**Product brief: six-axis parallel-link arm for press tending**

**Who needs it and why**
- Builders of press lines fit the arm between presses, where it moves blanks and pressings. Their customers run three shifts.
- They choose on uptime first, then on price. This is a middle-priced product.

**Load and movement**
- 130 kg at the tool face, with its centre of mass up to 300 mm ahead of the face and 200 mm off its axis. The arm may wait at full reach, fully loaded, for any length of time.
- The wrist centre reaches at least 2.2 m ahead of the base's centre. At 1.5 m ahead, it works from 0.5 to 2.4 m above the floor.
- It serves presses in every direction, with no dead sector.
- At least 90°/s on every axis, and 200°/s for turning the tool.
- Repeats within ±0.5 mm at the load's centre.

**Site**
- Base within 1.35 × 0.9 m; whole arm at most 2,400 kg.
- Drawing oil, scale and wash-down: IP67.
- No line may hang outside where a die can catch it.

**Must fit**
- Tool face to ISO 9409-1-160-6-M10.
- M24 floor anchors.
- A separate 400 V control cabinet, which holds the servo drives and the stop circuit.
- Two 8 mm tool hoses, laid by the user.

**Safety and service**
- ISO 10218-1.
- Holds its load when power fails, and knows its position afterwards.
- Each axis can be freed by hand with the drives off.
- The three largest motors can be changed on site without dismantling the arm.

**Making**
- 300 a year.
- We have machining, grinding, gear cutting, sheet metal, welding, painting and assembly. Outside firms supply castings, forgings, mouldings, heat treatment, electronics and standard drive parts.

The designer's answer:

**What the press line really loads**

The hard case is the long wait at full reach, not the short swing. The load's centre lies up to 500 mm ahead of the wrist centre, because the tool face stands 200 mm out. With the 200 mm offset, the lever is √(500² + 200²) = 539 mm, so wrist axes 4 and 5 must hold 130 × 9.81 × 0.539 = 687 N m, plus the wrist's own weight. Tool rotation needs 130 × 9.81 × 0.2 = 255 N m.

**Keeping the elbow's drive off the elbow**

The brief names a parallel linkage, and the numbers bear it out. A plain serial arm carries the elbow motor and reducer at the elbow, and its shoulder drive takes the whole moment of the arm. That is about 13,800 N m with these links. Scaled to 2.2 m, from 2.77 to 2.49 m out from the shoulder, it is still about 12,400 N m, before the elbow drive's own 112 kg is added.

The parallel linkage splits that moment. Two coaxial drives sit in the frame's cheeks. The far one swings the lower arm; the near one turns a 515 mm crank, whose rod tilts the upper arm. Lower arm and rod are both 1,280 mm long. Axis 2 then holds about 9,400 N m and axis 3 about 4,400 N m.

**Shoulder behind the turning axis**

The shoulder stands 285 mm behind axis 1. The same links with the shoulder 285 mm ahead would reach 3.06 m. Nobody asks for that, and it raises the load's inertia about axis 1 by about 40%. Shorter links ahead of the axis could give 2.2 m, but at this shoulder height the wrist would then top out near 2.2 m at 1.5 m ahead, short of the 2.4 m required.

With the arms kept to 160° between them, reach is 1,280 × sin 85° + 1,475 × cos 15° + 280 × sin 15° − 285 = 2,487 mm.

**Six drives against their loads**

| Axis | Needed, holding | Rated | Peak | Speed |
|---|---|---|---|---|
| 1 | none, it is vertical | 4,900 N m | 12,000 | 110°/s |
| 2 | 9,400 | 9,800 | 24,500 | 130°/s |
| 3 | 4,400 | 6,900 | 19,000 | 130°/s |
| 4, 5 | 687 plus wrist | 1,040 | 2,400 | 150, 120°/s |
| 6 | 255 | 530 | 1,400 | 240°/s |

Axis 2 is the tight one. Its motor holds 9,400 / 203.5 = 46 N m against 58 rated, but the reducer leaves only 4% spare. Its brake holds 90 × 203.5 = 18,300 N m. At 130°/s the motor turns at 4,410 rpm, under its 4,500 limit.

Axis 1 accelerates about 130 × 3.0² + 150 × 2.5² + 280 × 1.5² = 2,700 kg m². Peak torque reaches 90°/s in about 0.4 s. The main bearings inside the bought reducers carry the frame and both shoulder links.

The motors of axes 5 and 6 sit in the wrist. Driving them by shafts from the rear would save about 16 kg out there, or 235 N m on axis 3, which has 2,500 N m to spare. The shafts would also bring bevel gears into the wrist, and their play with them.

**Links that stay closed**

At full stretch the rod acts on the crank at only 20°. Its lever is 515 × sin 20° = 176 mm, and its standing force 4,400 / 0.176 = 25 kN. The rod's waist is about 46 × 94 mm, so it sees about 6 MPa. The rod pulls 160 mm to one side of the crank's hub, so the crank's neck is a closed box.

The lower arm ends in a fork. A 20 mm bulkhead under it, with an 84 mm hole for the harness, lets the arm take axis 1's twist as a closed box. Without it the twist would bend the root of one ear.

**A balancer that helps one way**

Two nested springs, about 4 N/mm together, pull between a lug ahead of the shoulder and a lever at the elbow. They relieve axis 2 while the arm leans back. From upright to about 70° forward they pull with gravity, by an estimated 660 N m at most, and at full stretch they add nothing. Axis 2 is therefore sized to manage alone. Stronger springs on these pivots would do harm.

**The last gear of axis 4**

Play here is not divided by any later reducer. Ordinary hobbed teeth would leave 0.30 mm at the wheel's 129 mm pitch radius, or 1.2 mm at a load 500 mm off the axis. Ground teeth leave 0.04 mm, or 0.16 mm there. A gear specialist must grind them; the brief's list of outside work lacks this, so the buyer is asked to allow it.

**Full turn, and a stop at its end**

A fixed stop costs the width of lug and pin. The pin in the base is therefore hinged and tips 13° either way, which gives back the full turn. Whether it can stop the arm is not shown: at 110°/s that brings ½ × 2,700 × 1.92² = 5 kJ, for which pin and lug must be worked out before release. Axes 2 and 3 meet polyurethane dampers between the cheeks. Peak drive torque presses one with 24,500 / 0.303 = 81 kN.

**Cables through the joints**

The harness runs inside or between the castings, up through the hollow axis 1 reducer; only short leads to the three main motors' plugs lie outside. Bare, up to 160 mm of lead and plug would stand beside a motor where a die can catch it, so guards of folded 3 mm steel cover them. Half a turn each way on 460 mm is 390° per metre. Jacketed servo cables do not bear that, so their jackets end on the frame, and loose cores and thin resolver cables go down the sleeve. Rubber-lined clamps hold the harness along the arm. A hollow guard along the tube takes the two tool hoses.

A battery-backed board in the base keeps counting turns. Six buttons release the brakes, each only together with a seventh.

**What is cast, cut and bought**

At 300 a year, patterns pay for the large links. Ductile iron sand castings give hubs, closed boxes and cable ways in one piece; weldments would need many plates, then the same machining. The castings need draft, core openings and 3 mm of stock on machined faces. Pins and shafts are turned, and most are ground where bearings sit. Flat covers and gaskets are laser-cut. Gears are case-hardened 16MnCr5. Motors, reducers, bearings, seals, dampers and connectors are bought.

**Building and servicing**

The axis 1 reducer goes on the frame, then on the base. Crank and lower arm are joined by their bearing, lowered between the cheeks and bolted to their reducers from outside. The upper arm hangs on two stub shafts. Rod, extender and bench-built wrist follow, and the balancer goes on last. The guards over the main motors' leads go on once the motors are in and plugged. The main motors unscrew from outside when these guards are off, with the arm propped first and, on axes 2 and 3, the oil drained.

**Check against the brief**

- Payload and waiting: waiting is met, as axis 2's brake holds 18,300 N m against 9,400. In motion, the 4% spare on axis 2 rests on drawn weights, which castings can exceed; the links must be weighed, and lightened if need be, before release.
- Reach: met, 2.49 m. Height at 1.5 m: met, from below 0.5 m to 2.76 m.
- No dead sector: met, ±180°.
- Speed: met, 110°/s on the slowest axis and 240°/s at the tool, except that axis 2 lifting at full stretch is to be tested: 90°/s there takes 9,400 × 1.57 = 14.8 kW, before losses, from a 14.5 kW motor, so it can only be a short move.
- Repeatability: to be tested.
- Base: met, about 1.2 × 0.8 m.
- Mass: met. The parts add up to about 2,115 kg, and the specification gives that figure, since cranes are chosen by it.
- IP67: missed for the whole arm. Motors, gear cases, electronics box and outside plugs are sealed, still to be tested; the cable ways are open at the tube's windows and drained. Closing them would take a seal at every joint, so the buyer is asked: may they stay wet, if every cable, loose core and plug in them bears oil and wash-down?
- No outside lines: missed in part. Steel guards cover the short leads beside the main motors, but the tool hoses are guarded only along the tube; the user ties them outside from base to elbow and from wrist to tool. The hoses must enter the base clear of the sealed electronics box, run inside with the harness and on through the hollow tube, and come out under the guard, with their life in twist to be tested. From wrist to tool they have to swing, so a holder that keeps them clear of the dies must be worked out.
- Tool face, M24 anchors, sockets for the 400 V cabinet and room for two 8 mm hoses along the tube: met, with six M10 on 160 mm, eight 26 mm holes, 40 A contacts for 23 A, and 20 mm hose holes.
- Holding, position memory and hand release: provided, to be tested. The buttons need the cabinet's 24 V, and every axis but the first can sink under its load when freed, so arm and load must be propped first.
- Motor change: met; even the largest gear, axis 1's 72 mm pinion, comes out with its motor through an 84 mm hole.
- ISO 10218-1: to be assessed.
- Price: not costed.
- Uptime over three shifts: not shown. The lives of reducers and bearings must be calculated for the press line's cycle, and the harness tested in twist.

Known weak spots: the balancer gives little for its 90 kg. A damper absorbs an estimated 2.3 kJ, while the upper arm and load alone bring ½ × 560 × 2.9² = 2.4 kJ at full axis 2 speed. Axes 2 and 3 need larger dampers, sized to stop the lower arm and motor rotor too while the drive still pushes; the room between the cheeks and the force on the frame have to be worked out anew. The model that follows has neither these larger dampers nor the inner way and the holder for the tool hoses, and must not be released until they are made and the buyer has answered on the wet cable ways and the gear grinding. The harness is a wearing part. The foundry must settle the feeding of the heavy sections before the first pour.

design.py (build123d, millimetres) builds the pieces and their assembly, and ends with product, the parts list, where each made piece names the folder of its shop programs. Its other words: bodies: what moves as one, the first standing still; joins: how the copies of a body hold; joints: a tree, each at 0 in the pose drawn; stops: copies that meet at the end of a range; loops: pins that close a linkage; couples: gears, screws, belts and cables; followers: pushed along until they touch; springs: their two ends; order: each copy with the way it comes from, and how far; show: about six seconds of the product at work; stands: false if it is held, hung or bolted down; mounted: what a wall, door or bench holds; pushed: stays until it is moved on; yearly: how many are made in a year; spec: the ratings, loads, sizes and flows of such a product; drives: what moves each axis; tools: tool points with their payload; unit: two parts of one bought reducer or screw; harnesses: wires and cables with their ends, holds and runs, cut to length. Part 1 of 5:

FILE: design.py
"""Six-axis parallel-link press-tending robot for 130 kg."""

from functools import cache
from math import acos, atan2, cos, degrees, hypot, pi, radians, sin, tan
from typing import NamedTuple

from build123d import *


# ---------------------------------------------------------------- axes and links
SHOULDER_X, SHOULDER_Z = -285, 814.5  # the shoulder stands behind axis 1, so the wrist reaches 2.5 m, where a shoulder ahead of it gives 3.1
ARM_LENGTH = 1280  # lower arm and parallel rod
CRANK_LENGTH = 515  # crank and tail of the arm housing
TUBE_RISE = 280  # elbow to axis 4
WRIST_REACH = 1475  # elbow to the wrist centre
FLANGE_REACH = 200  # wrist centre to the tool face
LUG_X, LUG_Z = 95, 983  # lower pivot of the balancer
BALANCER_Y, LEVER_LENGTH, LEVER_TURN = 346, 390, -15  # its upper pivot stands on a lever beyond the elbow
BASE_TURN = -8
POSE = {1: -24, 2: -34, 3: -3.5, 4: -138, 5: 28, 6: 0}  # axis 1 is at zero midway between its stops
RANGE = {1: (-180, 180), 2: (-42, 85), 3: (-20, 120), 4: (-300, 300), 5: (-120, 120), 6: (-300, 300)}
SPEED = {1: 110, 2: 130, 3: 130, 4: 150, 5: 120, 6: 240}
OVERRUN = 1  # degrees from the end of a range to its mechanical stop

# ---------------------------------------------------------------- shop sizes
STOCK = 3  # on machined faces of castings
DRAFT = 1.2
LEAD = 1  # lead-in chamfer
PLAY = 0.06  # off a spigot's diameter
TIGHT, SMALL_TIGHT = 0.04, 0.024  # on a pressed or shrunk diameter; under 20
FIT, SMALL_FIT = 0.02, 0.012  # under and over a bearing, k5 to m5 and N7; up to 30
SHIM = 1  # picked from 0.8 to 1.2, to set a pair of tapered roller bearings
PITCH = {4: 0.7, 5: 0.8, 6: 1, 8: 1.25, 10: 1.5, 12: 1.75, 16: 2, 20: 2.5, 24: 3}
CLEAR = {4: 4.5, 5: 5.5, 6: 6.6, 8: 9, 10: 11, 12: 13.5, 16: 17.5}
HEAD = {4: 7, 5: 8.5, 6: 10, 8: 13, 10: 16, 12: 18, 16: 24}
SINK = {5: 10, 6: 11, 8: 14, 10: 18, 12: 20, 16: 26}
CONE = {5: 11.2, 6: 13.44}  # ISO 10642 heads
HEX_KEY = {4: 3, 5: 4, 6: 5, 8: 6, 10: 8, 12: 10, 16: 14}
KEY = {19: (6, 12.3), 24: (8, 15.3), 30: (8, 18.3), 35: (10, 20.8)}  # DIN 6885: width, and the keyway's floor from the axis
GASKET, BOX_GASKET, PLATE, PANEL = 1.5, 3, 3, 6
CORD, THIN_CORD = 3, 2  # of O-rings
SQUEEZE = 0.8  # what is left of a gasket or a cord
PLUG_SEAT = 44  # milled across a boss, for the sealing ring of an oil plug
GAUGE = 8  # each axis has a reamed seat on both of its links; a setting gauge fits the pair at zero only

# ---------------------------------------------------------------- drives
MAIN_MOTOR = dict(side=180, length=280, notch=37, flange=18, pilot=114.3, circle=100, screw=12, shaft=35, stub=65, seal="Motor O-ring", power="M23")  # servo frame 180
LONG_MOTOR = MAIN_MOTOR | dict(length=380, power="M40")  # the same frame with a longer stack, for axis 2
WRIST_MOTOR = dict(side=100, length=215, notch=19, flange=12, pilot=80, circle=57.5, screw=8, shaft=19, stub=40, seal="Wrist O-ring", power="M17")  # servo frame 100, its pilot turned down for the O-ring
PLUG_D = {"M12": 15, "M17": 21, "M23": 28, "M40": 46}  # sealed round plugs: each motor has one for power and brake, and an M12 for resolver and thermistor
MAIN_SOCKETS = {"M12": (24, -106, 90), "M23": (-24, -106, 90), "M40": (-24, -114, 160)}  # the mouths of the main motors' angled sockets, which face the flange
WRIST_SOCKET_BACK, WRIST_SOCKET_SPAN, WRIST_SOCKET_HIGH = {4: 35, 6: 93}, 11, 4  # the wrist motors' two sockets lie in one side, this far behind the flange; on axis 5, in the end cap
MOTOR_ROOM, ROOM_CORNER, MOTOR_SEAT, SEAT_CORNER = 112, 22, 108, 25  # the cored room round a wrist motor, and the milled seat under its whole flange
CORNERS = (45, 135, 225, 315)
LEAD_GUARD, SHORT_LEAD_GUARD = (53, 174), (44, 104)  # half the room inside, and the top, of the guards over the main motors' leads; the short one, on axis 1, stays under the lower arm
LEAD_EDGE, LEAD_DEPTH = 92, 145  # from the motor's axis to a guard's open edge, and to its floor
LEAD_SCREWS, SHORT_LEAD_SCREWS = ([(side * (size[0] + 13), -101) for side in (-1, 1)] for size in (LEAD_GUARD, SHORT_LEAD_GUARD))
MODULE_1, PINION_1, WHEEL_1, CYCLOID_1 = 3, 22, 139, 31
CYCLOID_2 = 203.5
MODULE_4, PINION_4, WHEEL_4, PLANETARY_4 = 3, 20, 86, 36
MODULE_5, PINION_5, IDLER_5, WHEEL_5, CYCLOID_5 = 2, 45, 84, 92, 81
CYCLOID_6 = 93
BACKLASH, FINE_BACKLASH = 0.15, 0.02  # off a tooth: hobbed, ahead of a reducer, and ground, in the last stage of axis 4
GROUND_GRADE = "ISO 1328 class 4"
GEAR_SHAFT, PINION_4_SHAFT = 24, 30
BEARINGS = {  # bore, outside, width, grams, name
    "Crank bearing": (120, 180, 28, 2100, "ball bearing 6024-2RS"),
    "Rod bearing": (50, 80, 40, 760, "sealed double-row cylindrical roller bearing NNF 5010"),
    "Pivot bearing": (50, 90, 28, 700, "sealed spherical roller bearing BS2-2210-2RS"),
    "Elbow bearing": (50, 90, 32, 900, "tapered roller bearing 33210"),
    "Front bearing": (130, 180, 32, 2400, "tapered roller bearing 32926"),
    "Rear bearing": (120, 165, 29, 1800, "tapered roller bearing 32924"),
    "Idler bearing": (30, 55, 13, 120, "ball bearing 6006"),
    "Tilt bearing": (70, 100, 16, 350, "ball bearing 61914-2RS"),
}
SEALS = {"Sleeve seal": (100, 125, 12), "Input seal": (52, 72, 8), "Elbow seal": (65, 90, 7), "Front seal": (150, 170, 10), "Rear seal": (80, 100, 7)}

X, Y, Z = Vector(1, 0, 0), Vector(0, 1, 0), Vector(0, 0, 1)
NEAR = Plane.XZ
FAR = Plane((0, 0, 0), x_dir=-X, z_dir=Y)
FORE = Plane.YZ


def on(point, way, x_dir=None):
    """The place whose origin is point and whose Z is way."""
    return Plane(point, x_dir=x_dir, z_dir=way).location


def spot(place, *point):
    return (place * Pos(*point)).position


def heading(place, way):
    return spot(place, way) - place.position


# ---------------------------------------------------------------- where the links stand
BASE = Rot(0, 0, BASE_TURN)
FRAME = Location()
SHOULDER = Pos(SHOULDER_X, 0, SHOULDER_Z)
ARM = SHOULDER * Rot(0, POSE[2], 0)
CRANK = SHOULDER * Rot(0, POSE[3], 0)
ELBOW = ARM * Pos(0, 0, ARM_LENGTH)
ROD = Pos(spot(CRANK, -CRANK_LENGTH, 0, 0)) * Rot(0, POSE[2], 0)
HOUSING = Pos(ELBOW.position) * Rot(0, POSE[3], 0)
TUBE = HOUSING * Pos(0, 0, TUBE_RISE) * Rot(POSE[4] + 180, 0, 0)
WRIST = TUBE * Pos(WRIST_REACH, 0, 0)
TILT = WRIST * Rot(0, -POSE[5], 0)
LUG = Vector(LUG_X, 0, LUG_Z)
LEVER = ELBOW * Rot(0, LEVER_TURN, 0)
TOP_PIVOT = spot(LEVER, 0, 0, LEVER_LENGTH)
BALANCER_SPAN = (TOP_PIVOT - LUG).length
BALANCER_LEAN = degrees(atan2(TOP_PIVOT.X - LUG_X, TOP_PIVOT.Z - LUG_Z))
CYLINDER = Pos(TOP_PIVOT + Y * BALANCER_Y) * Rot(0, BALANCER_LEAN, 0)
PULL_ROD = CYLINDER * Pos(0, 0, -BALANCER_SPAN)


# ---------------------------------------------------------------- features
class Cut(NamedTuple):
    """A set of like features. kind: face, square (a face of that side), bore, drill, sink (flat-bottomed), cone (countersunk, for a screw of that size), ream or tap. way points out of the metal;
    a face takes depth off above its points, all others go depth below them; cored is the diameter that is open already."""

    kind: str
    way: Vector
    points: list
    d: float
    depth: float = STOCK + 1
    cored: float = 0

    def places(self, lift=0):
        return [on(Vector(point) + self.way * lift, self.way) for point in self.points]

    def threads(self):
        return [{"male": False, "d": self.d, "pitch": PITCH[self.d], "from": Vector(p), "to": Vector(p) - self.way * self.depth} for p in self.points]


def ring(radius, angles, level=0, plane=Plane.XY, about=(0, 0)):
    """Points on a bolt circle; angles is a list, or a count that starts half a step round."""
    angles = [(k + 0.5) * 360 / angles for k in range(angles)] if isinstance(angles, int) else angles
    return [plane.from_local_coords((about[0] + radius * cos(radians(a)), about[1] + radius * sin(radians(a)), level)) for a in angles]


def sunk(name, size, way, points, head, through):
    """Counterbored clearance holes for cap screws."""
    floor = [Vector(p) - way * head for p in points]
    return {f"{name} counterbores": Cut("sink", way, points, SINK[size], head), name: Cut("drill", way, floor, CLEAR[size], through - head)}


def outline(corners, eyes=(), blend=0):
    """A sketch through corners (u, v) or (u, v, radius), with round eyes (u, v, radius) blended into it."""
    if sum(a[0] * b[1] - a[1] * b[0] for a, b in zip(corners, [*corners[1:], corners[0]])) < 0:
        corners = corners[::-1]
    with BuildSketch() as sketch:
        with BuildLine():
            Polyline([c[:2] for c in corners], close=True)
        make_face()
        for u, v, radius in (c for c in corners if len(c) == 3):
            fillet(sketch.vertices().sort_by_distance((u, v, 0))[0], radius)
        for u, v, radius in eyes:
            with Locations((u, v)):
                Circle(radius)
        if blend:
            straight_ends = [end for edge in sketch.edges().filter_by(GeomType.LINE) for end in edge.vertices()]
            fillet([p for p in straight_ends if any(abs(hypot(p.X - u, p.Y - v) - r) < 1e-4 for u, v, r in eyes)], blend)
    return sketch.sketch


def oblong(u0, u1, v0, v1, radius):
    return outline([(u0, v0, radius), (u1, v0, radius), (u1, v1, radius), (u0, v1, radius)])


def motor_room(u=0, v=0):
    return Pos(u, v) * oblong(-MOTOR_ROOM / 2, MOTOR_ROOM / 2, -MOTOR_ROOM / 2, MOTOR_ROOM / 2, ROOM_CORNER)


def both_sides(half):
    """Corners that are symmetric about the u axis, from those of one side."""
    return [(c[0], -c[1], *c[2:]) for c in half] + [c for c in reversed(half) if c[1]]


def prism(sketch, plane, start, end):
    with BuildPart() as part:
        extrude(plane.offset(start) * sketch, end - start, dir=plane.z_dir)
    return part.part


def drafted(sketch, height, edge=0, draft=DRAFT):
    """The sketch drawn up (or down) from the parting with draft, its far edge rounded."""
    with BuildPart() as part:
        extrude(sketch, abs(height), taper=draft)
        if edge:
            fillet(part.faces().sort_by(Axis.Z)[-1].edges(), edge)
    return part.part if height > 0 else part.part.mirror(Plane.XY)


def slab(sketch, near, far, edge=0, parting=0):
    """A side outline (x, z) between y = near and y = far, drafted both ways from the parting."""
    with BuildPart() as part:
        with Locations(NEAR.offset(-parting)):
            add([drafted(sketch, parting - y, edge) for y in (near, far) if y != parting])
    return part.part


def section(profile):
    """The half section through (radius, z) or (radius, z, chamfer)."""
    with BuildSketch() as sketch:
        with BuildLine():
            Polyline([c[:2] for c in profile], close=True)
        make_face()
        for r, z, size in (c for c in profile if len(c) == 3):
            chamfer(sketch.vertices().sort_by_distance((r, z, 0))[0], size)
    return Plane.XZ * sketch.sketch


def groove(r, z, width, depth):
    """The corners of a square groove in a shaft's half section."""
    return [(r, z - width / 2), (r - depth, z - width / 2), (r - depth, z + width / 2), (r, z + width / 2)]


def turned(profile, place=Location()):
    with BuildPart() as part:
        revolve(section(profile), Axis.Z)
    return place * part.part


def boss(point, way, radius, height, draft=3):
    """A drafted round pad whose top is at point."""
    return turned([(0, 0), (radius, 0), (radius + height * tan(radians(draft)), -height), (0, -height)], on(point, way))


def machine(cuts):
    """Takes the features out of the part that is being built."""
    tools = []
    for cut in cuts.values():
        r, deep = cut.d / 2, -cut.depth
        if cut.kind == "face":
            wall = [(r, 0), (r, cut.depth)]
        elif cut.kind == "cone":
            head, shank = CONE[cut.d] / 2, CLEAR[cut.d] / 2
            wall = [(head, 0), (shank, shank - head), (shank, deep)]
        elif cut.kind == "bore":
            wall = [(r + LEAD, 0), (r, -LEAD), (r, deep)]
        elif cut.kind == "tap":
            core = r - PITCH[cut.d] / 2
            wall = [(r, 0), (r, deep), (core, deep), (core, deep - 3 * PITCH[cut.d])]
        else:
            wall = [(r, 0), (r, deep)]
        point = r / tan(radians(59)) if cut.kind == "drill" and (cut.d > 26 or cut.d < 12 and cut.depth > 100) else 0
        tool = prism(oblong(-r, r, -r, r, SEAT_CORNER), Plane.XY, 0, cut.depth) if cut.kind == "square" else turned([(0, 0), *wall, (0, wall[-1][1] - point)])
        tools += [place * tool for place in cut.places()]
    add(tools, mode=Mode.SUBTRACT)


def teeth(module, count, backlash):
    """An involute spur gear of 20 degrees, with a tooth on +X."""
    pitch = module * count / 2
    base, root, tip = pitch * cos(radians(20)), pitch - 1.25 * module, pitch + module

    def flank(r, side, k):
        roll = acos(min(base / r, 1))
        half = (pi * module / 2 - backlash) / (2 * pitch) + tan(radians(20)) - radians(20) - tan(roll) + roll
        return r * cos(2 * pi * k / count + side * half), r * sin(2 * pi * k / count + side * half)

    start = max(base, root)
    radii = [start + (tip - start) * share for share in (0, 0.1, 0.3, 0.6, 1)]
    edges = []
    for k in range(count):
        for side in (-1, 1):
            edges.append(Edge.make_spline([Vector(flank(r, side, k)) for r in radii]))
            if base > root:
                edges.append(Edge.make_line(flank(root, side, k), flank(base, side, k)))
        edges.append(Edge.make_three_point_arc(*(flank(tip, side, k) for side in (-1, 0, 1))))
        edges.append(Edge.make_three_point_arc(flank(root, 1, k), flank(root, 0, k + 0.5), flank(root, -1, k + 1)))
    return Face(Wire(edges))


def keyway(shaft, start, end, slack=0):
    """The keyway for that shaft on +X; with slack, its key."""
    width, floor = KEY[shaft]
    return prism(outline(both_sides([(0, width / 2 - slack / 10), (floor - slack, width / 2 - slack / 10)])), Plane.XY, start, end)


def holed_sheet(sketch, thickness, holes, windows=()):
    """A flat blank; holes: (points, diameter)."""
    with BuildPart() as part:
        with BuildSketch():
            add(sketch)
            for window in windows:
                add(window, mode=Mode.SUBTRACT)
            for points, d in holes:
                with Locations(*points):
                    Circle(d / 2, mode=Mode.SUBTRACT)
        extrude(amount=thickness)
    return part.part


# ---------------------------------------------------------------- base
BASE_HALF, BASE_EARS, BASE_UNDER, BASE_DECK = 345, 399, 6, 88
BASE_PLAN = [(-745, BASE_HALF), (146, BASE_HALF), (146, BASE_EARS), (205, BASE_EARS, 30), (352, 272, 200), (425, 0, 450)]
BOX_TOP, BOX_HEEL, BOX_LEAN, BOX_FRONT = 203, -680, 14, -442
NECK_R, NECK_TOP, NECK_PILOT = 218, 168, 220
FEET = [Pos(-235, side * 288, 0) for side in (-1, 1)] + [Pos(270, side * 270, 0) * Rot(0, 0, -side * 45) for side in (-1, 1)]
FOOT_TOP, FOOT_SPAN = 60, 48  # M24 floor bolts in pairs, with a guide sleeve between them
STOP_R, STOP_ANGLE, STOP_BOSS, STOP_PIN_D = 320, 144, 52, 40
STOP_PIVOT = Rot(0, 0, STOP_ANGLE) * Pos(STOP_R, 0, 108)
STOP_TILT, HINGE_PIN = 13, (20, 70)  # the frame's lug tips the stop pin over to either side, so that axis 1 gets its full turn
STOP_PIN_PLACE = BASE * STOP_PIVOT * Rot(STOP_TILT, 0, 0)  # its weight keeps it on the side where it fell
SLEEVE_D, SLEEVE_FOOT, SLEEVE_RING, SUMP = 100, 132, 142, 154
CARRIER_1_BOLTS, CARRIER_1_GRIP = 150, 46  # they go in from below
TUNNEL, TUNNEL_SEAL_X, TUNNEL_SEAL = (-48, 48, 22.5, 80, 14), -326, 12
REAR = Plane((BOX_HEEL - 99 * tan(radians(BOX_LEAN)), 0, BASE_UNDER + 99), x_dir=-Y, z_dir=(-cos(radians(BOX_LEAN)), 0, -sin(radians(BOX_LEAN))))
REAR_PAD, REAR_PLATE, REAR_WINDOW = (-300, 300, -86, 86, 14), (-296, 296, -82, 82, 10), (-268, 268, -58, 58, 16)
REAR_SCREWS = [(u, v) for u in range(-282, 283, 94) for v in (-70, 70)] + [(-282, 0), (282, 0)]
BOX_MOUTH = (-706, -464, -320, 320, 20)
BOX_SCREWS = [(x, y) for x in (-718, -453) for y in range(-315, 316, 90)] + [(x, y) for x in (-630, -541) for y in (-330, 330)]  # flush and painted over
SPACER = 12
MEASURE_BOARD, MEASURE_AT = (160, 120), Vector(-575, 170, 30)
BRAKE_BOARD, BRAKE_AT, BUTTON_PITCH = (170, 70), (180, 0), 22
BOARD_EDGE, BOARD_THICK = 6, 1.6
BATTERY_AT, BATTERY_EARS = Vector(-575, 285, 30), 48
BASE_CLAMP, EARTH_AT = Vector(-485, 0, 30), Vector(-560, -85, 30)
GAUGE_1_R, GAUGE_1_ANGLE = 276, -96
GAUGE_1_AT = ring(GAUGE_1_R, [GAUGE_1_ANGLE], 116)[0]
BASE_POCKETS = [  # between the ribs underneath
    [(-125, 318, 15), (-125, 170, 15), (0, 212, 60), (135, 165, 15), (150, 318, 15)],
    [(212, 12, 15), (388, 12, 15), (356, 150, 15), (175, 280, 15), (168, 135, 15)],
    [(-440, 66, 15), (-195, 66, 15), (-142, 150, 15), (-142, 236, 15), (-440, 236, 15)],
    [(-446, 252, 15), (-378, 252, 15), (-378, 326, 15), (-446, 326, 15)],
]
BASE_DRAINS = [(0, -312), (0, 312), (362, 0), (-362, -290), (-362, 290)]


def board_holes(size):
    return [(u * (size[0] / 2 - BOARD_EDGE), v * (size[1] / 2 - BOARD_EDGE)) for u in (-1, 1) for v in (-1, 1)]


BOARD_POSTS = [MEASURE_AT + Vector(p) for p in board_holes(MEASURE_BOARD)]
BATTERY_POSTS = [BATTERY_AT + X * side * BATTERY_EARS for side in (-1, 1)]
FLOOR_BOLTS = [spot(foot, side * FOOT_SPAN, 0, FOOT_TOP) for foot in FEET for side in (-1, 1)]
BASE_CUTS = {
    "drains": Cut("drill", Z, [(x, y, BASE_DECK + 8) for x, y in BASE_DRAINS], 9, BASE_DECK + 8),
    "reducer face": Cut("face", Z, [(0, 0, NECK_TOP)], 2 * NECK_R + 4, cored=NECK_PILOT - 8),
    "reducer pilot": Cut("bore", Z, [(0, 0, NECK_TOP)], NECK_PILOT, NECK_TOP - SUMP, 88),
    "sleeve seat": Cut("bore", Z, [(0, 0, SUMP)], SLEEVE_D - 2 * TIGHT, SUMP - SLEEVE_FOOT, 88),
    "oil way": Cut("drill", Y, [(0, NECK_R + 1, SUMP)], 10, NECK_R - NECK_PILOT / 2 + 6),
    "drain plug": Cut("tap", Y, [(0, NECK_R + 1, SUMP)], 12, 16),
    "reducer bolts": Cut("drill", Z, ring(CARRIER_1_BOLTS, 12, NECK_TOP + STOCK), CLEAR[16], CARRIER_1_GRIP + 8),
    "bolt seats": Cut("sink", -Z, ring(CARRIER_1_BOLTS, 12, NECK_TOP - CARRIER_1_GRIP - 5), SINK[16], 5),
    "driver holes": Cut("drill", -Z, ring(CARRIER_1_BOLTS, 12, BASE_UNDER), 30, 19),  # they also drain what falls down the cable sleeve
    "breather": Cut("tap", Z, [(-520, -270, 22)], 12, 20),
    "gauge seat": Cut("ream", Z, [GAUGE_1_AT], GAUGE, 16),
    "washer seats": Cut("sink", Z, FLOOR_BOLTS, 48, 2),
    "floor bolts": Cut("drill", Z, [p - Z * 2 for p in FLOOR_BOLTS], 26, FOOT_TOP),
    "guide sleeves": Cut("ream", Z, [spot(foot, 0, 0, FOOT_TOP) for foot in FEET], 25, FOOT_TOP + 1),
    "hinge pin": Cut("ream", heading(STOP_PIVOT, X), [spot(STOP_PIVOT, 42, 0, 0)], HINGE_PIN[0], 83),  # through, so that the pin can be driven out
    "cover screws": Cut("tap", Z, [(x, y, BOX_TOP) for x, y in BOX_SCREWS], 5, 11),
    "plate screws": Cut("tap", REAR.z_dir, [REAR.from_local_coords(p) for p in REAR_SCREWS], 6, 14),
    "board posts": Cut("tap", Z, BOARD_POSTS, 4, 10),
    "battery screws": Cut("tap", Z, BATTERY_POSTS, 4, 10),
    "clamp": Cut("tap", Z, [BASE_CLAMP], 8, 14),
    "earth screw": Cut("tap", Z, [EARTH_AT], 6, 13),
}


def foot_sketch(length, width):
    with BuildSketch() as sketch:
        SlotOverall(length, width)
    return sketch.sketch


@cache
def base_blank():
    with BuildPart() as part:
        with Locations((0, 0, BASE_UNDER)):
            add(drafted(outline(both_sides(BASE_PLAN)), BOX_TOP + STOCK - BASE_UNDER))
        above_deck = outline([(BOX_FRONT - 2, 260), (BOX_FRONT + 2, 177), (-392, BASE_DECK, 12), (500, BASE_DECK), (500, 260)])
        extrude(NEAR * above_deck, 450, both=True, mode=Mode.SUBTRACT)
        split(bisect_by=REAR.offset(-2), keep=Keep.BOTTOM)
        add(prism(oblong(*REAR_PAD), REAR, -10, STOCK))
        with BuildSketch(Plane.XZ):
            with BuildLine():
                Polyline((NECK_R + 1, 131), (NECK_R, NECK_TOP + STOCK), (0, NECK_TOP + STOCK), (0, 60), (322, 60), (322, BASE_DECK - 1))
                RadiusArc((322, BASE_DECK - 1), (NECK_R + 1, 131), 190)
            make_face()
        revolve(axis=Axis.Z)
        with Locations((0, 0, BASE_DECK - 8)):
            add(drafted(oblong(-490, -316, -240, 110, 70), 100, 42, 14))  # hump over the cable tunnel
        with Locations(STOP_PIVOT * Pos(0, 0, -28)):
            add(drafted(oblong(-40, 40, -56, 56, 24), STOP_BOSS + 28, 4, 3))
        add(boss(GAUGE_1_AT, Z, 11, 30))
        with Locations([Pos(0, 0, BASE_UNDER) * foot for foot in FEET]):
            add(drafted(foot_sketch(180, 84), -BASE_UNDER - STOCK, draft=5))
        with Locations([Pos(0, 0, FOOT_TOP) * foot for foot in FEET]):
            add(drafted(foot_sketch(160, 62), 80, draft=-10), mode=Mode.SUBTRACT)
    return part.part


def base_rooms():
    """The box for the boards, the cable tunnel, the stop pin's slot, the room under the reducer and the pockets."""
    with BuildPart() as part:
        extrude(Plane.XY.offset(22) * oblong(*BOX_MOUTH), BOX_TOP)
        split(bisect_by=REAR.offset(-20), keep=Keep.BOTTOM)
        add(prism(oblong(*REAR_WINDOW), REAR, -45, 10))
        add(prism(oblong(*TUNNEL), FORE, -475, -150))
        flank = [(z * tan(radians(STOP_TILT)) + STOP_PIN_D / 2 / cos(radians(STOP_TILT)), z) for z in (24, STOP_BOSS + 1)]
        flank.insert(0, (flank[0][0], -45))
        with Locations(STOP_PIVOT):
            add(prism(outline(flank + [(-y, z) for y, z in reversed(flank)]), FORE, -STOP_PIN_D / 2 - 0.8, STOP_PIN_D / 2 + 0.8))
        with Locations((0, 0, BASE_DECK - 10)):
            add(drafted(oblong(-530, -334, -222, 92, 56), 86, 28, 14))
        revolve(section([(0, 22), (186, 22, 12), (186, 120, 25), (44, 120, 8), (44, SUMP + STOCK), (NECK_PILOT / 2 - 4, SUMP + STOCK), (NECK_PILOT / 2 - 3, NECK_TOP + 20), (0, NECK_TOP + 20)]), Axis.Z)
        add([boss(p, Z, 9, 12) for p in BOARD_POSTS + BATTERY_POSTS] + [boss(p, Z, 12, 12) for p in (BASE_CLAMP, EARTH_AT)], mode=Mode.SUBTRACT)
        with Locations((0, 0, BASE_UNDER - 1)):
            add([drafted(outline([(x, side * y, r) for x, y, r in pocket]), 63, 8, 3) for pocket in BASE_POCKETS for side in (-1, 1)])
    return part.part


def make_base():
    with BuildPart() as part:
        add(base_blank())
        add(base_rooms(), mode=Mode.SUBTRACT)
        split(bisect_by=Plane.XY, keep=Keep.TOP)
        split(bisect_by=Plane.XY.offset(BOX_TOP), keep=Keep.BOTTOM)
        split(bisect_by=REAR, keep=Keep.BOTTOM)
        machine(BASE_CUTS)
    return part.part


COVER_X, COVER_HALF, COVER_LIP, COVER_SHEET = (-730, BOX_FRONT + 1), 345, 28, 5
BASE_COVER_CUTS = {"screws": Cut("cone", Z, [(x, y, COVER_SHEET) for x, y in BOX_SCREWS], 5, COVER_SHEET + 1)}


def make_base_cover():
    t, w = COVER_SHEET, COVER_HALF
    folded = outline([(-w - t, -COVER_LIP), (-w, -COVER_LIP), (-w, 0, t), (w, 0, t), (w, -COVER_LIP), (w + t, -COVER_LIP), (w + t, t, 2 * t), (-w - t, t, 2 * t)])
    with BuildPart() as part:
        add(prism(folded, FORE, *COVER_X))
        machine(BASE_COVER_CUTS)
    return part.part


def make_cover_gasket():
    return holed_sheet(oblong(COVER_X[0] + 2, COVER_X[1] - 1, -339, 339, 4), BOX_GASKET, [(BOX_SCREWS, CLEAR[5])], [oblong(*BOX_MOUTH)])


POWER_AT, POWER_CUTOUT, POWER_SCREWS = (0, 0), (-56, 56, -18, 18, 3), [(u, v) for u in (-65, 65) for v in (-16, 16)]  # size 24B bulkhead housing
SIGNAL_AT, SIGNAL_SCREWS = (-170, 0), [(u, v) for u in (-14, 14) for v in (-14, 14)]
BUTTON_ROW, BUTTON_GUARD = 16, 10
BUTTONS = [((k - 3) * BUTTON_PITCH, BUTTON_ROW) for k in range(7)]  # the first enables the other six
GUARD_SCREWS = [(u, BUTTON_ROW + v) for u in (-55, 55) for v in (-17, 17)]


def shifted(points, by):
    return [(u + by[0], v + by[1], PANEL) for u, v in points]


PLATE_CUTS = {
    "socket screws": Cut("tap", Z, shifted(POWER_SCREWS, POWER_AT) + shifted(SIGNAL_SCREWS, SIGNAL_AT), 4, PANEL + 2),
    "board posts": Cut("tap", Z, shifted(board_holes(BRAKE_BOARD), BRAKE_AT), 4, PANEL + 2),
    "guard screws": Cut("tap", Z, shifted(GUARD_SCREWS, BRAKE_AT), 4, PANEL + 2),
}


def connector_blank():
    buttons = [p[:2] for p in shifted(BUTTONS, BRAKE_AT)]
    return holed_sheet(oblong(*REAR_PLATE), PANEL, [(REAR_SCREWS, CLEAR[6]), ([SIGNAL_AT], 24), (buttons, 10)], [oblong(*POWER_CUTOUT)])


def make_connector_plate():
    with BuildPart() as part:
        add(connector_blank())
        machine(PLATE_CUTS)
    return part.part


def make_plate_gasket():
    return holed_sheet(oblong(*REAR_PLATE), BOX_GASKET, [(REAR_SCREWS, CLEAR[6])], [oblong(*REAR_WINDOW)])


BUTTON_GUARD_CUTS = {"screws": Cut("drill", Z, [(u, v, BUTTON_GUARD) for u, v in GUARD_SCREWS], CLEAR[4], BUTTON_GUARD + 1)}


def button_guard_blank():
    return holed_sheet(oblong(-90, 90, BUTTON_ROW - 25, BUTTON_ROW + 25, 8), BUTTON_GUARD, [], [oblong(-76, 76, BUTTON_ROW - 10, BUTTON_ROW + 10, 8)])


def make_button_guard():  # it stands 6 over the buttons, so that only a finger reaches them
    with BuildPart() as part:
        add(button_guard_blank())
        machine(BUTTON_GUARD_CUTS)
    return part.part


def make_tunnel_seal():  # it is slit to go over the harness, whose gaps get sealant, and closes the box of the boards
    left, right, floor, roof, corner = TUNNEL
    with BuildPart() as part:
        with BuildSketch():
            add(oblong(left - 2, right + 2, floor - 2, roof + 2, corner + 2))
            with Locations((0, (floor + roof) / 2)):
                Circle(CLAMPS["Base clamp"][0] / 2, mode=Mode.SUBTRACT)
                Rectangle(0.5, roof, align=(Align.CENTER, Align.MAX), mode=Mode.SUBTRACT)
        extrude(amount=TUNNEL_SEAL)
    return part.part


STOP_PIN_CUTS = {"hinge pin": Cut("drill", X, [(STOP_PIN_D / 2, 0, 0)], HINGE_PIN[0] + 0.25, STOP_PIN_D + 1)}
STOP_PIN_BLANK = [(0, -22), (STOP_PIN_D / 2, -22, 4), (STOP_PIN_D / 2, 66), (14, 150), (14, 225, 3), (0, 225)]


def make_stop_pin():
    """A crash bends it, and it is then replaced."""
    with BuildPart() as part:
        revolve(section(STOP_PIN_BLANK), Axis.Z)
        machine(STOP_PIN_CUTS)
    return part.part


SLEEVE_LIP = 10  # over the floor of the well


def make_cable_sleeve():
    r, top = SLEEVE_D / 2, WELL_FLOOR + SLEEVE_LIP
    with BuildPart() as part:
        revolve(section([(44, SLEEVE_FOOT, LEAD), (r, SLEEVE_FOOT, LEAD), *groove(r, SLEEVE_RING, 1.5 * CORD, SQUEEZE * CORD), (r, top, 2), (44, top, 2)]), Axis.Z)
    return part.part


# ---------------------------------------------------------------- frame
SKIRT_R, SKIRT_FOOT, SKIRT_PILOT = 295, 294, 456
TABLE_UNDER, TABLE_TOP, WELL_FLOOR = 392, 446, 420
CHEEK_IN, CHEEK_OUT, CHEEK_R, CREST_TOP = 215, 300, 267, 1138
CHEEK_SIDE = [(-566, 803), (-556, 733, 150), (-474, 457, 60), (-403, 397, 60), (-33, 397), (-33, 700), (-20, 715), (-20, 803)]
CREST_SIDE = [(-524, 915, 10), (-489, 1000, 40), (-474, 1076, 10), (-382, 1086, 14), (-362, CREST_TOP, 14), (-250, CREST_TOP, 10), (-240, 1092, 40), (-165, 1040, 10), (-285, 950, 10)]
LUG_SIDE, LUG_R = [(-200, 1074), (LUG_X + 10, LUG_Z + 74), (LUG_X + 58, LUG_Z - 48), (-30, 680), (-200, 800)], 78
STUD_AT = Vector(-332, -CHEEK_OUT + 2, 1096)
PAD_OUT, PIN_SEAT = 350, 72
MOTOR_1_ANGLE, MOTOR_1_FACE = -56, 472
MOTOR_1_AT = ring(MODULE_1 * (PINION_1 + WHEEL_1) / 2, [MOTOR_1_ANGLE], MOTOR_1_FACE)[0]
GEARS_1 = (364, 390)
WHEEL_1_TURN = MOTOR_1_ANGLE + 180 / WHEEL_1  # a gap faces the pinion
CASE_1_SCREWS, CASE_1_FLANGE = 246, 250
REDUCER_SEAT, REDUCER_D, REDUCER_ROOM, CASE_BOLTS, CASE_ANGLES = 245, 376, 442, 205, range(0, 360, 15)
RIM_GAP = 0.5  # a shoulder cover bears on its reducer only
AT_ZERO_1 = BASE_TURN + POSE[1]  # from an angle on the base to the angle on the frame that stands over it at zero
WELL_CLAMP, POST_CLAMP = Vector(-125, 0, 515), Vector(SHOULDER_X - 44, 0, 590)
HOOD_SCREWS = [(16, -92), (16, 92)]
WELL_PLUGS = ring(150, (40, 150, 210), WELL_FLOOR)
EAR_HOLES = [(-25, 624), (-515, 672)]
GAUGE_2_AT, GAUGE_3_AT = Vector(-240, 0, 45), Vector(-235, 0, -65)
FRAME_CUTS = {
    "clamp holes": Cut("drill", Z, WELL_PLUGS, 8.5, 24),
    "drains": Cut("drill", Z, [(-360, y, 436) for y in (-190, -100, 100, 190)] + [(x, 314, TABLE_TOP + 3) for x in (90, 185)], 9, 60),
    "well drains": Cut("drill", X, [(SKIRT_R, y, WELL_FLOOR + 8.5) for y in (-2, 38)], 16, 112),
    "axis 1 gauge seat": Cut("ream", -Z, ring(GAUGE_1_R, [GAUGE_1_ANGLE + AT_ZERO_1], SKIRT_FOOT + 3), GAUGE, 16),
    "axis 2 gauge seat": Cut("ream", Y, [spot(SHOULDER, GAUGE_2_AT + Y * CHEEK_OUT)], GAUGE, 24),
    "axis 3 gauge seat": Cut("ream", -Y, [spot(SHOULDER, GAUGE_3_AT - Y * CHEEK_OUT)], GAUGE, 24),
    "reducer face": Cut("face", -Z, [(0, 0, SKIRT_FOOT)], 532, cored=SKIRT_PILOT - 6),
    "reducer pilot": Cut("bore", -Z, [(0, 0, SKIRT_FOOT)], SKIRT_PILOT, 30, SKIRT_PILOT - 6),
    "seal face": Cut("face", Z, [(0, 0, WELL_FLOOR + 2)], 150, cored=98),
    "seal seat": Cut("bore", Z, [(0, 0, WELL_FLOOR + 2)], SEALS["Sleeve seal"][1], 14, 104),
    "motor face": Cut("face", Z, [MOTOR_1_AT], 252, cored=80),
    "motor pilot": Cut("bore", Z, [MOTOR_1_AT], MAIN_MOTOR["pilot"], 6, 84),
    "motor screws": Cut("tap", Z, [MOTOR_1_AT + p for p in ring(MAIN_MOTOR["circle"], CORNERS)], 12, 26),
    "lead guard screws": Cut("tap", Z, [MOTOR_1_AT - Vector(u, v, 0) for u, v in SHORT_LEAD_SCREWS], 6, 12),  # the motor stands turned by 180 degrees
    "reducer screws": Cut("tap", -Z, ring(CASE_1_SCREWS, 24, SKIRT_FOOT), 12, 33),
    "oil plugs": Cut("tap", Z, WELL_PLUGS, 20, 26),
    "hood screws": Cut("tap", Z, [(x, y, WELL_FLOOR) for x, y in HOOD_SCREWS], 6, 12),
    "well clamp": Cut("tap", Z, [WELL_CLAMP], 8, 13),
    "post clamp": Cut("tap", X, [POST_CLAMP], 8, 14),
    "stud face": Cut("face", -Y, [STUD_AT], 82, PAD_OUT + STUD_AT.Y + 1),
    "stud": Cut("tap", -Y, [STUD_AT], 24, 36),
    "sync pin": Cut("ream", Z, [(-265, -254, CREST_TOP)], 16, 30),
}
for name, side in (("near", -1), ("far", 1)):
    centre = Vector(SHOULDER_X, 0, SHOULDER_Z)
    FRAME_CUTS |= {
        f"{name} ear holes": Cut("drill", Y * side, [(x, side * (CHEEK_OUT + 2), z) for x, z in EAR_HOLES], 16, 92),
        f"{name} cover face": Cut("face", Y * side, [centre + Y * side * (CHEEK_OUT - RIM_GAP)], 462, cored=REDUCER_ROOM - 6),
        f"{name} flange seat": Cut("face", Y * side, [centre + Y * side * REDUCER_SEAT], REDUCER_ROOM - 10, cored=REDUCER_D - 6),
        f"{name} reducer room": Cut("bore", Y * side, [centre + Y * side * (CHEEK_OUT - RIM_GAP)], REDUCER_ROOM, CHEEK_OUT - RIM_GAP - REDUCER_SEAT, REDUCER_ROOM - 6),
        f"{name} reducer seat": Cut("bore", Y * side, [centre + Y * side * REDUCER_SEAT], REDUCER_D, REDUCER_SEAT - CHEEK_IN + 1, REDUCER_D - 6),
        f"{name} case screws": Cut("tap", Y * side, [centre + p for p in ring(CASE_BOLTS, CASE_ANGLES, -side * REDUCER_SEAT, NEAR)], 12, 34),
        f"{name} fork-lift screws": Cut("tap", Y * side, [(x, side * PAD_OUT, 418) for x in (-115, 146)], 20, 30),
        f"{name} fork-lift dowel": Cut("sink", Y * side, [(18, side * PAD_OUT, 418)], 20, 4),
    }


def well_post():  # it lifts the clamp, so that the harness has 460 along axis 1 to twist in
    return boss(WELL_CLAMP, Z, 12, WELL_CLAMP.Z - WELL_FLOOR + 5)


@cache
def frame_blank():
    skin = CHEEK_OUT - 3
    with BuildPart() as cheek:
        add(slab(outline(CHEEK_SIDE), CHEEK_IN, skin, parting=CHEEK_IN))
        fillet([e for e in cheek.faces().sort_by(Axis.Y)[-1].edges() if e.center().X < -100 and e.center().Z < 795], 30)
        add(turned([(0, CHEEK_IN), (CHEEK_R + 1, CHEEK_IN), (CHEEK_R - 1, skin, 8), (228, skin), (227, CHEEK_OUT + STOCK), (0, CHEEK_OUT + STOCK)], SHOULDER * FAR.location))
        add(slab(outline(CREST_SIDE), CHEEK_IN, skin - 14, 5, CHEEK_IN))
        add(slab(oblong(-130, -8, 600, 712, 6), CHEEK_IN, skin + 2, parting=CHEEK_IN))
        add(slab(oblong(-172, 204, TABLE_UNDER - 1, TABLE_TOP + 3, 3), 150, PAD_OUT - 24, parting=150))
        add(prism(outline([(-165, PAD_OUT - 26), (-140, PAD_OUT), (181, PAD_OUT), (198, PAD_OUT - 26)]), Plane.XY, TABLE_UNDER + 3, TABLE_TOP - 2))
    with BuildPart() as part:
        revolve(section([(0, SKIRT_FOOT - STOCK), (262, SKIRT_FOOT - STOCK), (263, SKIRT_FOOT + 3), (SKIRT_R, SKIRT_FOOT + 3, 3), (SKIRT_R, TABLE_TOP, 5), (0, TABLE_TOP)]), Axis.Z)
        add([cheek.part, cheek.part.mirror(Plane.XZ)])
        add(turned([(0, -64), (146, -64, 5), (146, -6, 5), (124, -6), (123, STOCK), (0, STOCK)], Pos(MOTOR_1_AT)))
        add(prism(outline([(-462, 462), (-400, 404), (-150, 404), (-150, 432), (-388, 432, 20), (-446, 486)]), NEAR, -CHEEK_IN, CHEEK_IN))  # bridge
        add(prism(outline([(POST_CLAMP.X - 50, 420), (POST_CLAMP.X, 420), (POST_CLAMP.X, 612, 5), (POST_CLAMP.X - 24, 612, 5)]), NEAR, -16, 16))  # cable post
        add(slab(outline(LUG_SIDE, [(LUG_X, LUG_Z, LUG_R)]), CHEEK_IN, skin - 22, parting=CHEEK_IN))
        add(boss((LUG_X, CHEEK_OUT + STOCK, LUG_Z), Y, 50, 40, 20))
        add([boss((STUD_AT.X, side * PAD_OUT, STUD_AT.Z), Y * side, radius, 75, 2) for side, radius in ((-1, 36), (1, 20))])  # the casting lies on these while it is machined; the far one is only a foot
        with Locations(Rot(0, 0, STOP_ANGLE + 180 + AT_ZERO_1)):
            add(prism(oblong(272, STOP_R + 14, -19, 19, 3), Plane.XY, 278, 372))  # lug for the stop pin
        add([*stop_blocks(), well_post()])
    return part.part


def frame_rooms():
    """The gear room of axis 1, the cable well, the reducer rooms and the hollows of the cheeks."""
    seat, room = REDUCER_D / 2 - STOCK, REDUCER_ROOM / 2 - STOCK
    with BuildPart() as cheek:
        add(turned([(0, 150), (seat, 150), (seat, REDUCER_SEAT + STOCK), (room, REDUCER_SEAT + STOCK), (room, CHEEK_OUT + 40), (0, CHEEK_OUT + 40)], SHOULDER * FAR.location))
        add(turned([(232, 150), (257, 150), (255, 280, 6), (234, 280, 6)], SHOULDER * FAR.location))
        add(prism(outline([(-480, 645, 20), (-442, 492, 30), (-384, 436, 30), (-280, 436, 20), (-256, 452, 20), (-56, 452, 20), (-56, 690, 20), (-285, 530, 200)]), NEAR, -279, -150))
        add(prism(outline([(-466, 1010, 8), (-458, 1062, 8), (-372, 1072, 20), (-352, 1122, 8), (-280, 1119, 8), (-280, 1050, 8), (-400, 1020, 8)]), NEAR, -238, -150))
        add(prism(oblong(SHOULDER_X - 42, SHOULDER_X + 42, 520, SHOULDER_Z - 200, 10), NEAR, -291, -REDUCER_SEAT - 4))
        add(prism(oblong(SHOULDER_X - 42, SHOULDER_X + 42, 520, SHOULDER_Z - 240, 10), NEAR, -260, -150))
    with BuildPart() as part:
        add([cheek.part, cheek.part.mirror(Plane.XZ)])
        revolve(section([(0, 260), (SKIRT_PILOT / 2 - STOCK, 260), (SKIRT_PILOT / 2 - STOCK, 342), (272, 346, 8), (272, 422, 8), (222, 422, 5), (218, 400), (52, 400), (52, WELL_FLOOR + 5), (71, WELL_FLOOR + 5), (72, WELL_FLOOR), (203, WELL_FLOOR, 8), (205, 500), (0, 500)]), Axis.Z)
        add([*stop_blocks(), well_post(), prism(oblong(210, 290, -30, 56, 4), Plane.XY, 410, 430)], mode=Mode.SUBTRACT)  # the last is the wall round the well's drains
        add(stop_block_rooms())
        with Locations(MOTOR_1_AT):
            add(turned([(0, -62), (131, -62), (131, 40), (0, 40)]), mode=Mode.SUBTRACT)
            add(turned([(0, -118), (42, -118, 4), (42, 30), (0, 30)]))
            add(prism(oblong(-38, 38, MAIN_MOTOR["side"] / 2 + 2, 160, 8), Plane.XY, WELL_FLOOR - MOTOR_1_FACE, 28))
        add(prism(outline([(20, -156, 12), (218, -156, 12), (150, -224, 12), (20, -268, 12)]), Plane.XY, 390, 430))
        add(boss(STUD_AT - Y * STOCK, Y, 18, 58))
        add(prism(outline([(40, -308, 2), (110, -284, 200), (190, -238, 8), (190, -308, 8)]), Plane.XY, 380, 432))
        add(turned([(0, CHEEK_OUT - PIN_SEAT + STOCK), (20, CHEEK_OUT - PIN_SEAT + STOCK), (20, CHEEK_OUT + 40), (0, CHEEK_OUT + 40)], Pos(LUG) * FAR.location))
    return part.part


FRAME_CUTS |= {
    "pin face": Cut("face", Y, [LUG + Y * CHEEK_OUT], 108),
    "pin seat": Cut("bore", Y, [LUG + Y * CHEEK_OUT], 50, PIN_SEAT + 1, 40),
    "pin lock": Cut("tap", X, [LUG + X * LUG_R + Y * (CHEEK_OUT - 50)], 10, LUG_R - 21),
}


def make_frame():
    with BuildPart() as part:
        add(frame_blank())
        add(frame_rooms(), mode=Mode.SUBTRACT)
        machine(FRAME_CUTS)
    return part.part


HOOD_X, HOOD_HALF, HOOD_FOOT, HOOD_HEIGHT = (-6, 38), 74, 104, 66


def make_cable_hood():
    t, w, h = PLATE, HOOD_HALF, HOOD_HEIGHT
    half = [(HOOD_FOOT, 0), (HOOD_FOOT, t), (w + t, t, t), (w + t, h, 2 * t)]
    inside = [(w, h - t, t), (w, 0, 2 * t)]
    with BuildPart() as part:
        add(prism(outline(inside + half + [(-c[0], *c[1:]) for c in reversed(inside + half)]), FORE, *HOOD_X))
        with Locations(*HOOD_SCREWS):
            Hole(CLEAR[6] / 2)
    return part.part


def lead_guard(size, screws):
    """A folded channel, open toward the motor's side, with a foot on either side; z runs from the motor's face."""
    t, edge, floor = PLATE, LEAD_EDGE, LEAD_DEPTH
    room, top = size
    wide = room + t
    channel = [(-wide, -edge), (-wide, -floor - t, 2 * t), (wide, -floor - t, 2 * t), (wide, -edge), (room, -edge), (room, -floor, t), (-room, -floor, t), (-room, -edge)]
    foot = [(room, 4 * t), (room, 0, 2 * t), (room + 22, 0), (room + 22, t), (wide, t, t), (wide, 4 * t)]
    with BuildPart() as part:
        add(prism(outline(channel), Plane.XY, 2 * t, top))
        add([prism(outline([(side * c[0], *c[1:]) for c in foot]), NEAR, edge, edge + 20) for side in (-1, 1)])
        with Locations(*screws):
            Hole(CLEAR[6] / 2)
    return part.part


def make_lead_guard():
    return lead_guard(LEAD_GUARD, LEAD_SCREWS)


def make_short_lead_guard():
    return lead_guard(SHORT_LEAD_GUARD, SHORT_LEAD_SCREWS)


PINION_1_HUB = 26.5
PINION_1_CUTS = {"set screw": Cut("tap", Y, [(0, PINION_1_HUB, MOTOR_1_FACE - 35)], 10, PINION_1_HUB - MAIN_MOTOR["shaft"] / 2 + 4)}


def pinion_1_blank():
    tip, bore, top = MODULE_1 * (PINION_1 / 2 + 1), (MAIN_MOTOR["shaft"] - TIGHT) / 2, MOTOR_1_FACE - 6
    return [(bore, GEARS_1[0] - 2, LEAD), (tip, GEARS_1[0] - 2), (tip, GEARS_1[1] + 2), (PINION_1_HUB, GEARS_1[1] + 2), (PINION_1_HUB, top, LEAD), (bore, top, LEAD)]


def geared(profile, module, count, shaft=None, backlash=BACKLASH):
    """A turned blank with its teeth, and a keyway for that shaft."""
    low, high = min(c[1] for c in profile) - 1, max(c[1] for c in profile) + 1
    tip = module * (count / 2 + 1)
    start, end = sorted(c[1] for c in profile if c[0] == tip)
    rim = tip - 3 * module
    with BuildPart() as part:
        with BuildSketch(Plane.XY.offset(start)):
            add(teeth(module, count, backlash))
            Circle(rim, mode=Mode.SUBTRACT)
        extrude(amount=end - start, dir=Z)
        revolve(section([(min(c[0], rim), *c[1:]) for c in profile]), Axis.Z)
        if shaft:
            add(keyway(shaft, low, high), mode=Mode.SUBTRACT)
    return part.part


def make_axis_1_pinion():
    with BuildPart() as part:
        add(geared(pinion_1_blank(), MODULE_1, PINION_1, MAIN_MOTOR["shaft"]))
        machine(PINION_1_CUTS)
    return part.part

def make_lifting_stud():
    with BuildPart() as part:
        revolve(section([(0, -32), (12, -32, 2), (12, -7), (9.5, -7), (9.5, 0), (34, 0), (34, 8, LEAD), (22, 8), (22, 40, 2), (15, 40), (15, 52, 2), (0, 52)]), Axis.Z)
    return part.part


# ---------------------------------------------------------------- shoulder drives; z runs outward from the middle of the arm
OUTPUT_FACE, OUTPUT_D, OUTPUT_BOLTS = 185, 278, 112
OUTPUT_ANGLES = [group + step for group in (90, 210, 330) for step in (-37.5, -22.5, -7.5, 7.5, 22.5, 37.5)]
LID_D, LID_FACE, LID_THICK, LID_SCREWS, LID_SCREW_ANGLES = 330, 288, 12, 153, range(0, 360, 36)
CASE_BORE, LID_SPIGOT = OUTPUT_D + 0.1, 3  # the reducer's bore centres the lid, and with it the input seal
COVER_R, MOTOR_FACE, PLUG_R, PLUG_FACE = 225, 385, 176, 352
PLUG_ANGLES = {"fill": 90, "level": 153, "drain": 270}
PLUGS = ring(PLUG_R, PLUG_ANGLES.values(), PLUG_FACE)
PORT_R = 128  # a slanted drilling leads from each plug to a port in the reducer's lid
PORTS = ring(PORT_R, PLUG_ANGLES.values(), LID_FACE + LID_THICK)
COVER_SCREWS, COVER_ANGLES = 74, CORNERS  # under the motor's flange
GROMMET = 20
LID_CUTS = {
    "lid screws": Cut("drill", Z, ring(LID_SCREWS, LID_SCREW_ANGLES, LID_FACE + LID_THICK), CLEAR[8], LID_THICK + LID_SPIGOT),
    "seal seat": Cut("bore", -Z, [(0, 0, LID_FACE - LID_SPIGOT)], SEALS["Input seal"][1], 9, 56),
    "cover screws": Cut("tap", Z, ring(COVER_SCREWS, COVER_ANGLES, LID_FACE + LID_THICK), 10, LID_THICK + LID_SPIGOT + 3),
    "ring seats": Cut("sink", Z, PORTS, 20, SQUEEZE * CORD),
    "ports": Cut("drill", Z, PORTS, 9, LID_THICK + LID_SPIGOT),
}
SHOULDER_COVER_CUTS = {
    **sunk("cover screws", 10, Z, ring(COVER_SCREWS, COVER_ANGLES, MOTOR_FACE + STOCK), 19, 90),
    "motor face": Cut("face", Z, [(0, 0, MOTOR_FACE)], 262, cored=108),
    "motor pilot": Cut("bore", Z, [(0, 0, MOTOR_FACE)], MAIN_MOTOR["pilot"], 24, 108),
    "motor screws": Cut("tap", Z, ring(MAIN_MOTOR["circle"], CORNERS, MOTOR_FACE), 12, 26),
    "lead guard screws": Cut("tap", Z, [(u, v, MOTOR_FACE) for u, v in LEAD_SCREWS], 6, 12),
    "clamp holes": Cut("drill", Z, ring(MAIN_MOTOR["circle"], CORNERS, MOTOR_FACE + STOCK), 8.5, 26),
    "cable holes": Cut("drill", Z, [(*MAIN_SOCKETS[plug][:2], MOTOR_FACE) for plug in ("M23", "M12")], GROMMET, 26),
    "plug seats": Cut("sink", Z, [p + Z * 12 for p in PLUGS], 36, 12),
    "plugs": Cut("tap", Z, PLUGS, 20, 16),
}
for name, plug, port in zip(PLUG_ANGLES, PLUGS, PORTS):
    slant = port - plug + Z * 18
    SHOULDER_COVER_CUTS[f"{name} way"] = Cut("drill", slant.normalized(), [port + slant.normalized() * 5], 6, slant.length + 5)


def reducer_lid_blank():
    with BuildPart() as part:
        with BuildSketch(Plane.XY.offset(LID_FACE - LID_SPIGOT)):
            Circle(LID_D / 2)
            Circle(LID_CUTS["seal seat"].cored / 2, mode=Mode.SUBTRACT)
        extrude(amount=LID_THICK + LID_SPIGOT)
    return part.part


def make_reducer_lid():
    with BuildPart() as part:
        add(reducer_lid_blank())
        with BuildSketch(Plane.XY.offset(LID_FACE)):
            Circle(LID_D / 2)
            Circle((CASE_BORE - PLAY) / 2, mode=Mode.SUBTRACT)
        extrude(amount=-LID_SPIGOT, mode=Mode.SUBTRACT)
        machine(LID_CUTS)
    return part.part


COVER_SPIGOT = 5


def shoulder_cover_blank(stock=STOCK):
    spigot, foot, top = (REDUCER_ROOM - 2 * PLAY) / 2 + stock, CHEEK_OUT - COVER_SPIGOT, MOTOR_FACE + STOCK
    with BuildPart() as part:
        revolve(section([(0, top), (127, top), (128, 377), (201, 331), (COVER_R - 1, 330, 3), (COVER_R, CHEEK_OUT), (COVER_R - 0.2, CHEEK_OUT - stock), (spigot, CHEEK_OUT - stock), (spigot, foot, 0.3), (0, foot)]), Axis.Z)
        add([boss(p + Z * 2, Z, 17, 24) for p in PLUGS])
    return part.part


def shoulder_cover_room(stock=STOCK):
    foot = CHEEK_OUT - COVER_SPIGOT
    with BuildPart() as part:
        revolve(section([(0, foot - 2), (192, foot - 2), (190, 324), (128, 363), (53.5, 363), (54.5, MOTOR_FACE + 20), (0, MOTOR_FACE + 20)]), Axis.Z)
        add([boss(p, -Z, 13, 68, 2) for p in ring(COVER_SCREWS, COVER_ANGLES, CHEEK_OUT - stock)], mode=Mode.SUBTRACT)
        add([boss(p - Z * 35, -Z, 16, 32) for p in PLUGS] + [boss(p - Z * stock, -Z, 14, 74, 2) for p in PORTS], mode=Mode.SUBTRACT)
        with Locations([Rot(0, 0, angle) for angle in PLUG_ANGLES.values()]):
            add(prism(outline([(PORT_R, CHEEK_OUT + 2), (150, CHEEK_OUT + 2), (PLUG_R - 6, 319), (PLUG_R - 6, 362), (PORT_R, 362)]), NEAR, -9, 9), mode=Mode.SUBTRACT)  # ribs round the oil ways
        with Locations((0, 0, foot - 1)):
            add(drafted(oblong(-44, 44, -213, -180, 8), 20, draft=3))  # cable notch
    return part.part


def make_shoulder_cover():
    with BuildPart() as part:
        add(shoulder_cover_blank(0))
        add(shoulder_cover_room(0), mode=Mode.SUBTRACT)
        machine(SHOULDER_COVER_CUTS)
    return part.part


# ---------------------------------------------------------------- lower arm; z runs from the shoulder to the elbow
ARM_NEAR, FORK_OUT, FORK_IN, FORK_ROOT, EAR_R = -95, 175, 120, 1070, 82
ARM_BACK, ARM_WALL = -59, 15
ARM_SIDE = [(ARM_BACK, 60), (70, -70), (192, 50, 80), (216, 265, 300), (186, 620, 900), (143, 960, 900), (129, 1061, 200), (74, 1300), (-72, 1300), (ARM_BACK, 1090, 300)]
ARM_JOG = 952
BULKHEAD, HAUNCH = FORK_ROOT - 20, 960  # a cross wall ties the two ears, so that the arm takes the twist of axis 1 as a closed box; a haunch leads the far ear into its wall
BULKHEAD_HOLE, BULKHEAD_HOLE_D = (15, 40), 84  # for the harness
ARM_ROOM = [(ARM_BACK + ARM_WALL, 60), (176, 60), (199, 265, 300), (169, 620, 900), (126, 960, 300), (112, BULKHEAD), (ARM_BACK + ARM_WALL, BULKHEAD)]
ARM_SECTOR = [(-40, 100), (-40, 305), (-101, 303, 4), (-105, 268, 4), (-215, 215, 200), (-288, 100, 60), (-200, -60)]
ARM_HORN = [(-40, 1310), (-86, 1305), (-88, 1275, 10), (-108, 1238, 10), (-108, 1198, 20), (-82, 1108, 10), (-40, 1095)]
LEG_NEAR, LEG_GAP, HUB_R, HUB_FACE = -120, (-50, 125), 190, OUTPUT_FACE + 7
EAR_FACE, SHAFT_D, SHAFT_SCREWS = 178, 65, 41
HATCH_X, HATCH_Z, HATCH = 52, (400, 860), (-42, 42, -95, 95, 40)
HATCH_SCREWS = [(u, v) for u in (-54, 54) for v in (-75, 75)]
ARM_CLAMPS = [Vector(ARM_BACK + ARM_WALL, 0, 340), Vector(ARM_BACK + ARM_WALL, 42, 930)]
ARM_BUFFER = Vector(-70, 0, 1046)
STOP_RIBS, STOP_RIB_X = (442, 498), 112  # they back the front wall where it meets its damper
ARM_CUTS = {
    "output face": Cut("face", Y, [(0, HUB_FACE, 0)], 2 * HUB_R + 6, cored=OUTPUT_D - 6),
    "output pilot": Cut("bore", Y, [(0, HUB_FACE, 0)], OUTPUT_D, HUB_FACE - OUTPUT_FACE, 140),
    "output bolts": Cut("tap", Y, ring(OUTPUT_BOLTS, OUTPUT_ANGLES, OUTPUT_FACE, FAR), 16, 36),
    "bearing face": Cut("face", -Y, [(0, LEG_NEAR, 0)], 232, cored=160),
    "bearing seat": Cut("bore", -Y, [(0, LEG_NEAR, 0)], 180, 31, 164),  # H7 and 3 deeper than the bearing, whose outer ring floats between the two reducers
    "gauge seat": Cut("ream", Y, [GAUGE_2_AT + Y * 165], GAUGE, 20),
    "hatch screws": Cut("tap", Y, [(HATCH_X + u, FORK_OUT, z + v) for z in HATCH_Z for u, v in HATCH_SCREWS], 6, 18),
    "clamps": Cut("tap", -X, [p - X * 18 for p in ARM_CLAMPS], 8, 21),
    "buffer": Cut("tap", -X, [ARM_BUFFER], 10, 15),
    "lever dowel": Cut("ream", Y, ring(SHAFT_SCREWS, [0], EAR_FACE, FAR, (0, ARM_LENGTH)), 8, 20),
    "tooling holes": Cut("drill", Y, [(-215, 165, 130), (-212, 165, 20), (-84, 165, 250), (-88, 165, 1212)], 9, 42),
}
for name, side, plane in (("near", -1, NEAR), ("far", 1, FAR)):
    ARM_CUTS |= {
        f"{name} ear face": Cut("face", Y * side, [(0, side * EAR_FACE, ARM_LENGTH)], 114),
        f"{name} shaft seat": Cut("bore", Y * side, [(0, side * EAR_FACE, ARM_LENGTH)], SHAFT_D, EAR_FACE - FORK_IN + 1, SHAFT_D - 8),
        f"{name} shaft screws": Cut("tap", Y * side, ring(SHAFT_SCREWS, 6, EAR_FACE, plane, (0, ARM_LENGTH)), 8, 20),
    }


@cache
def lower_arm_blank():
    flank = outline(ARM_SIDE, [(0, 0, 118), (0, ARM_LENGTH, EAR_R)], 40)
    jog = outline([(-40, ARM_JOG), (ARM_NEAR + 10, ARM_JOG), (-FORK_OUT - 5, FORK_ROOT + 7), (-FORK_OUT - 5, 1400), (-40, 1400)])
    with BuildPart() as part:
        add(slab(flank, -FORK_OUT, 0, 8))
        add(prism(jog, FORE, -300, 300), mode=Mode.INTERSECT)
        add(slab(flank, ARM_NEAR, FORK_OUT, 8))
        add(turned([(0, LEG_GAP[1]), (HUB_R + 1, LEG_GAP[1]), (HUB_R - 1, HUB_FACE + STOCK), (0, HUB_FACE + STOCK)], FAR.location))
        add([slab(outline(side), LEG_GAP[1], 165, parting=LEG_GAP[1]) for side in (ARM_SECTOR, ARM_HORN)])
        add(boss((0, LEG_NEAR - STOCK, 0), -Y, 108, 40, 2))
        add([boss((0, side * (EAR_FACE + STOCK), ARM_LENGTH), Y * side, 54, 10) for side in (-1, 1)])
        add([boss(ARM_BUFFER, -X, 21, 20), heel(2, LEG_GAP[1])])
    return part.part
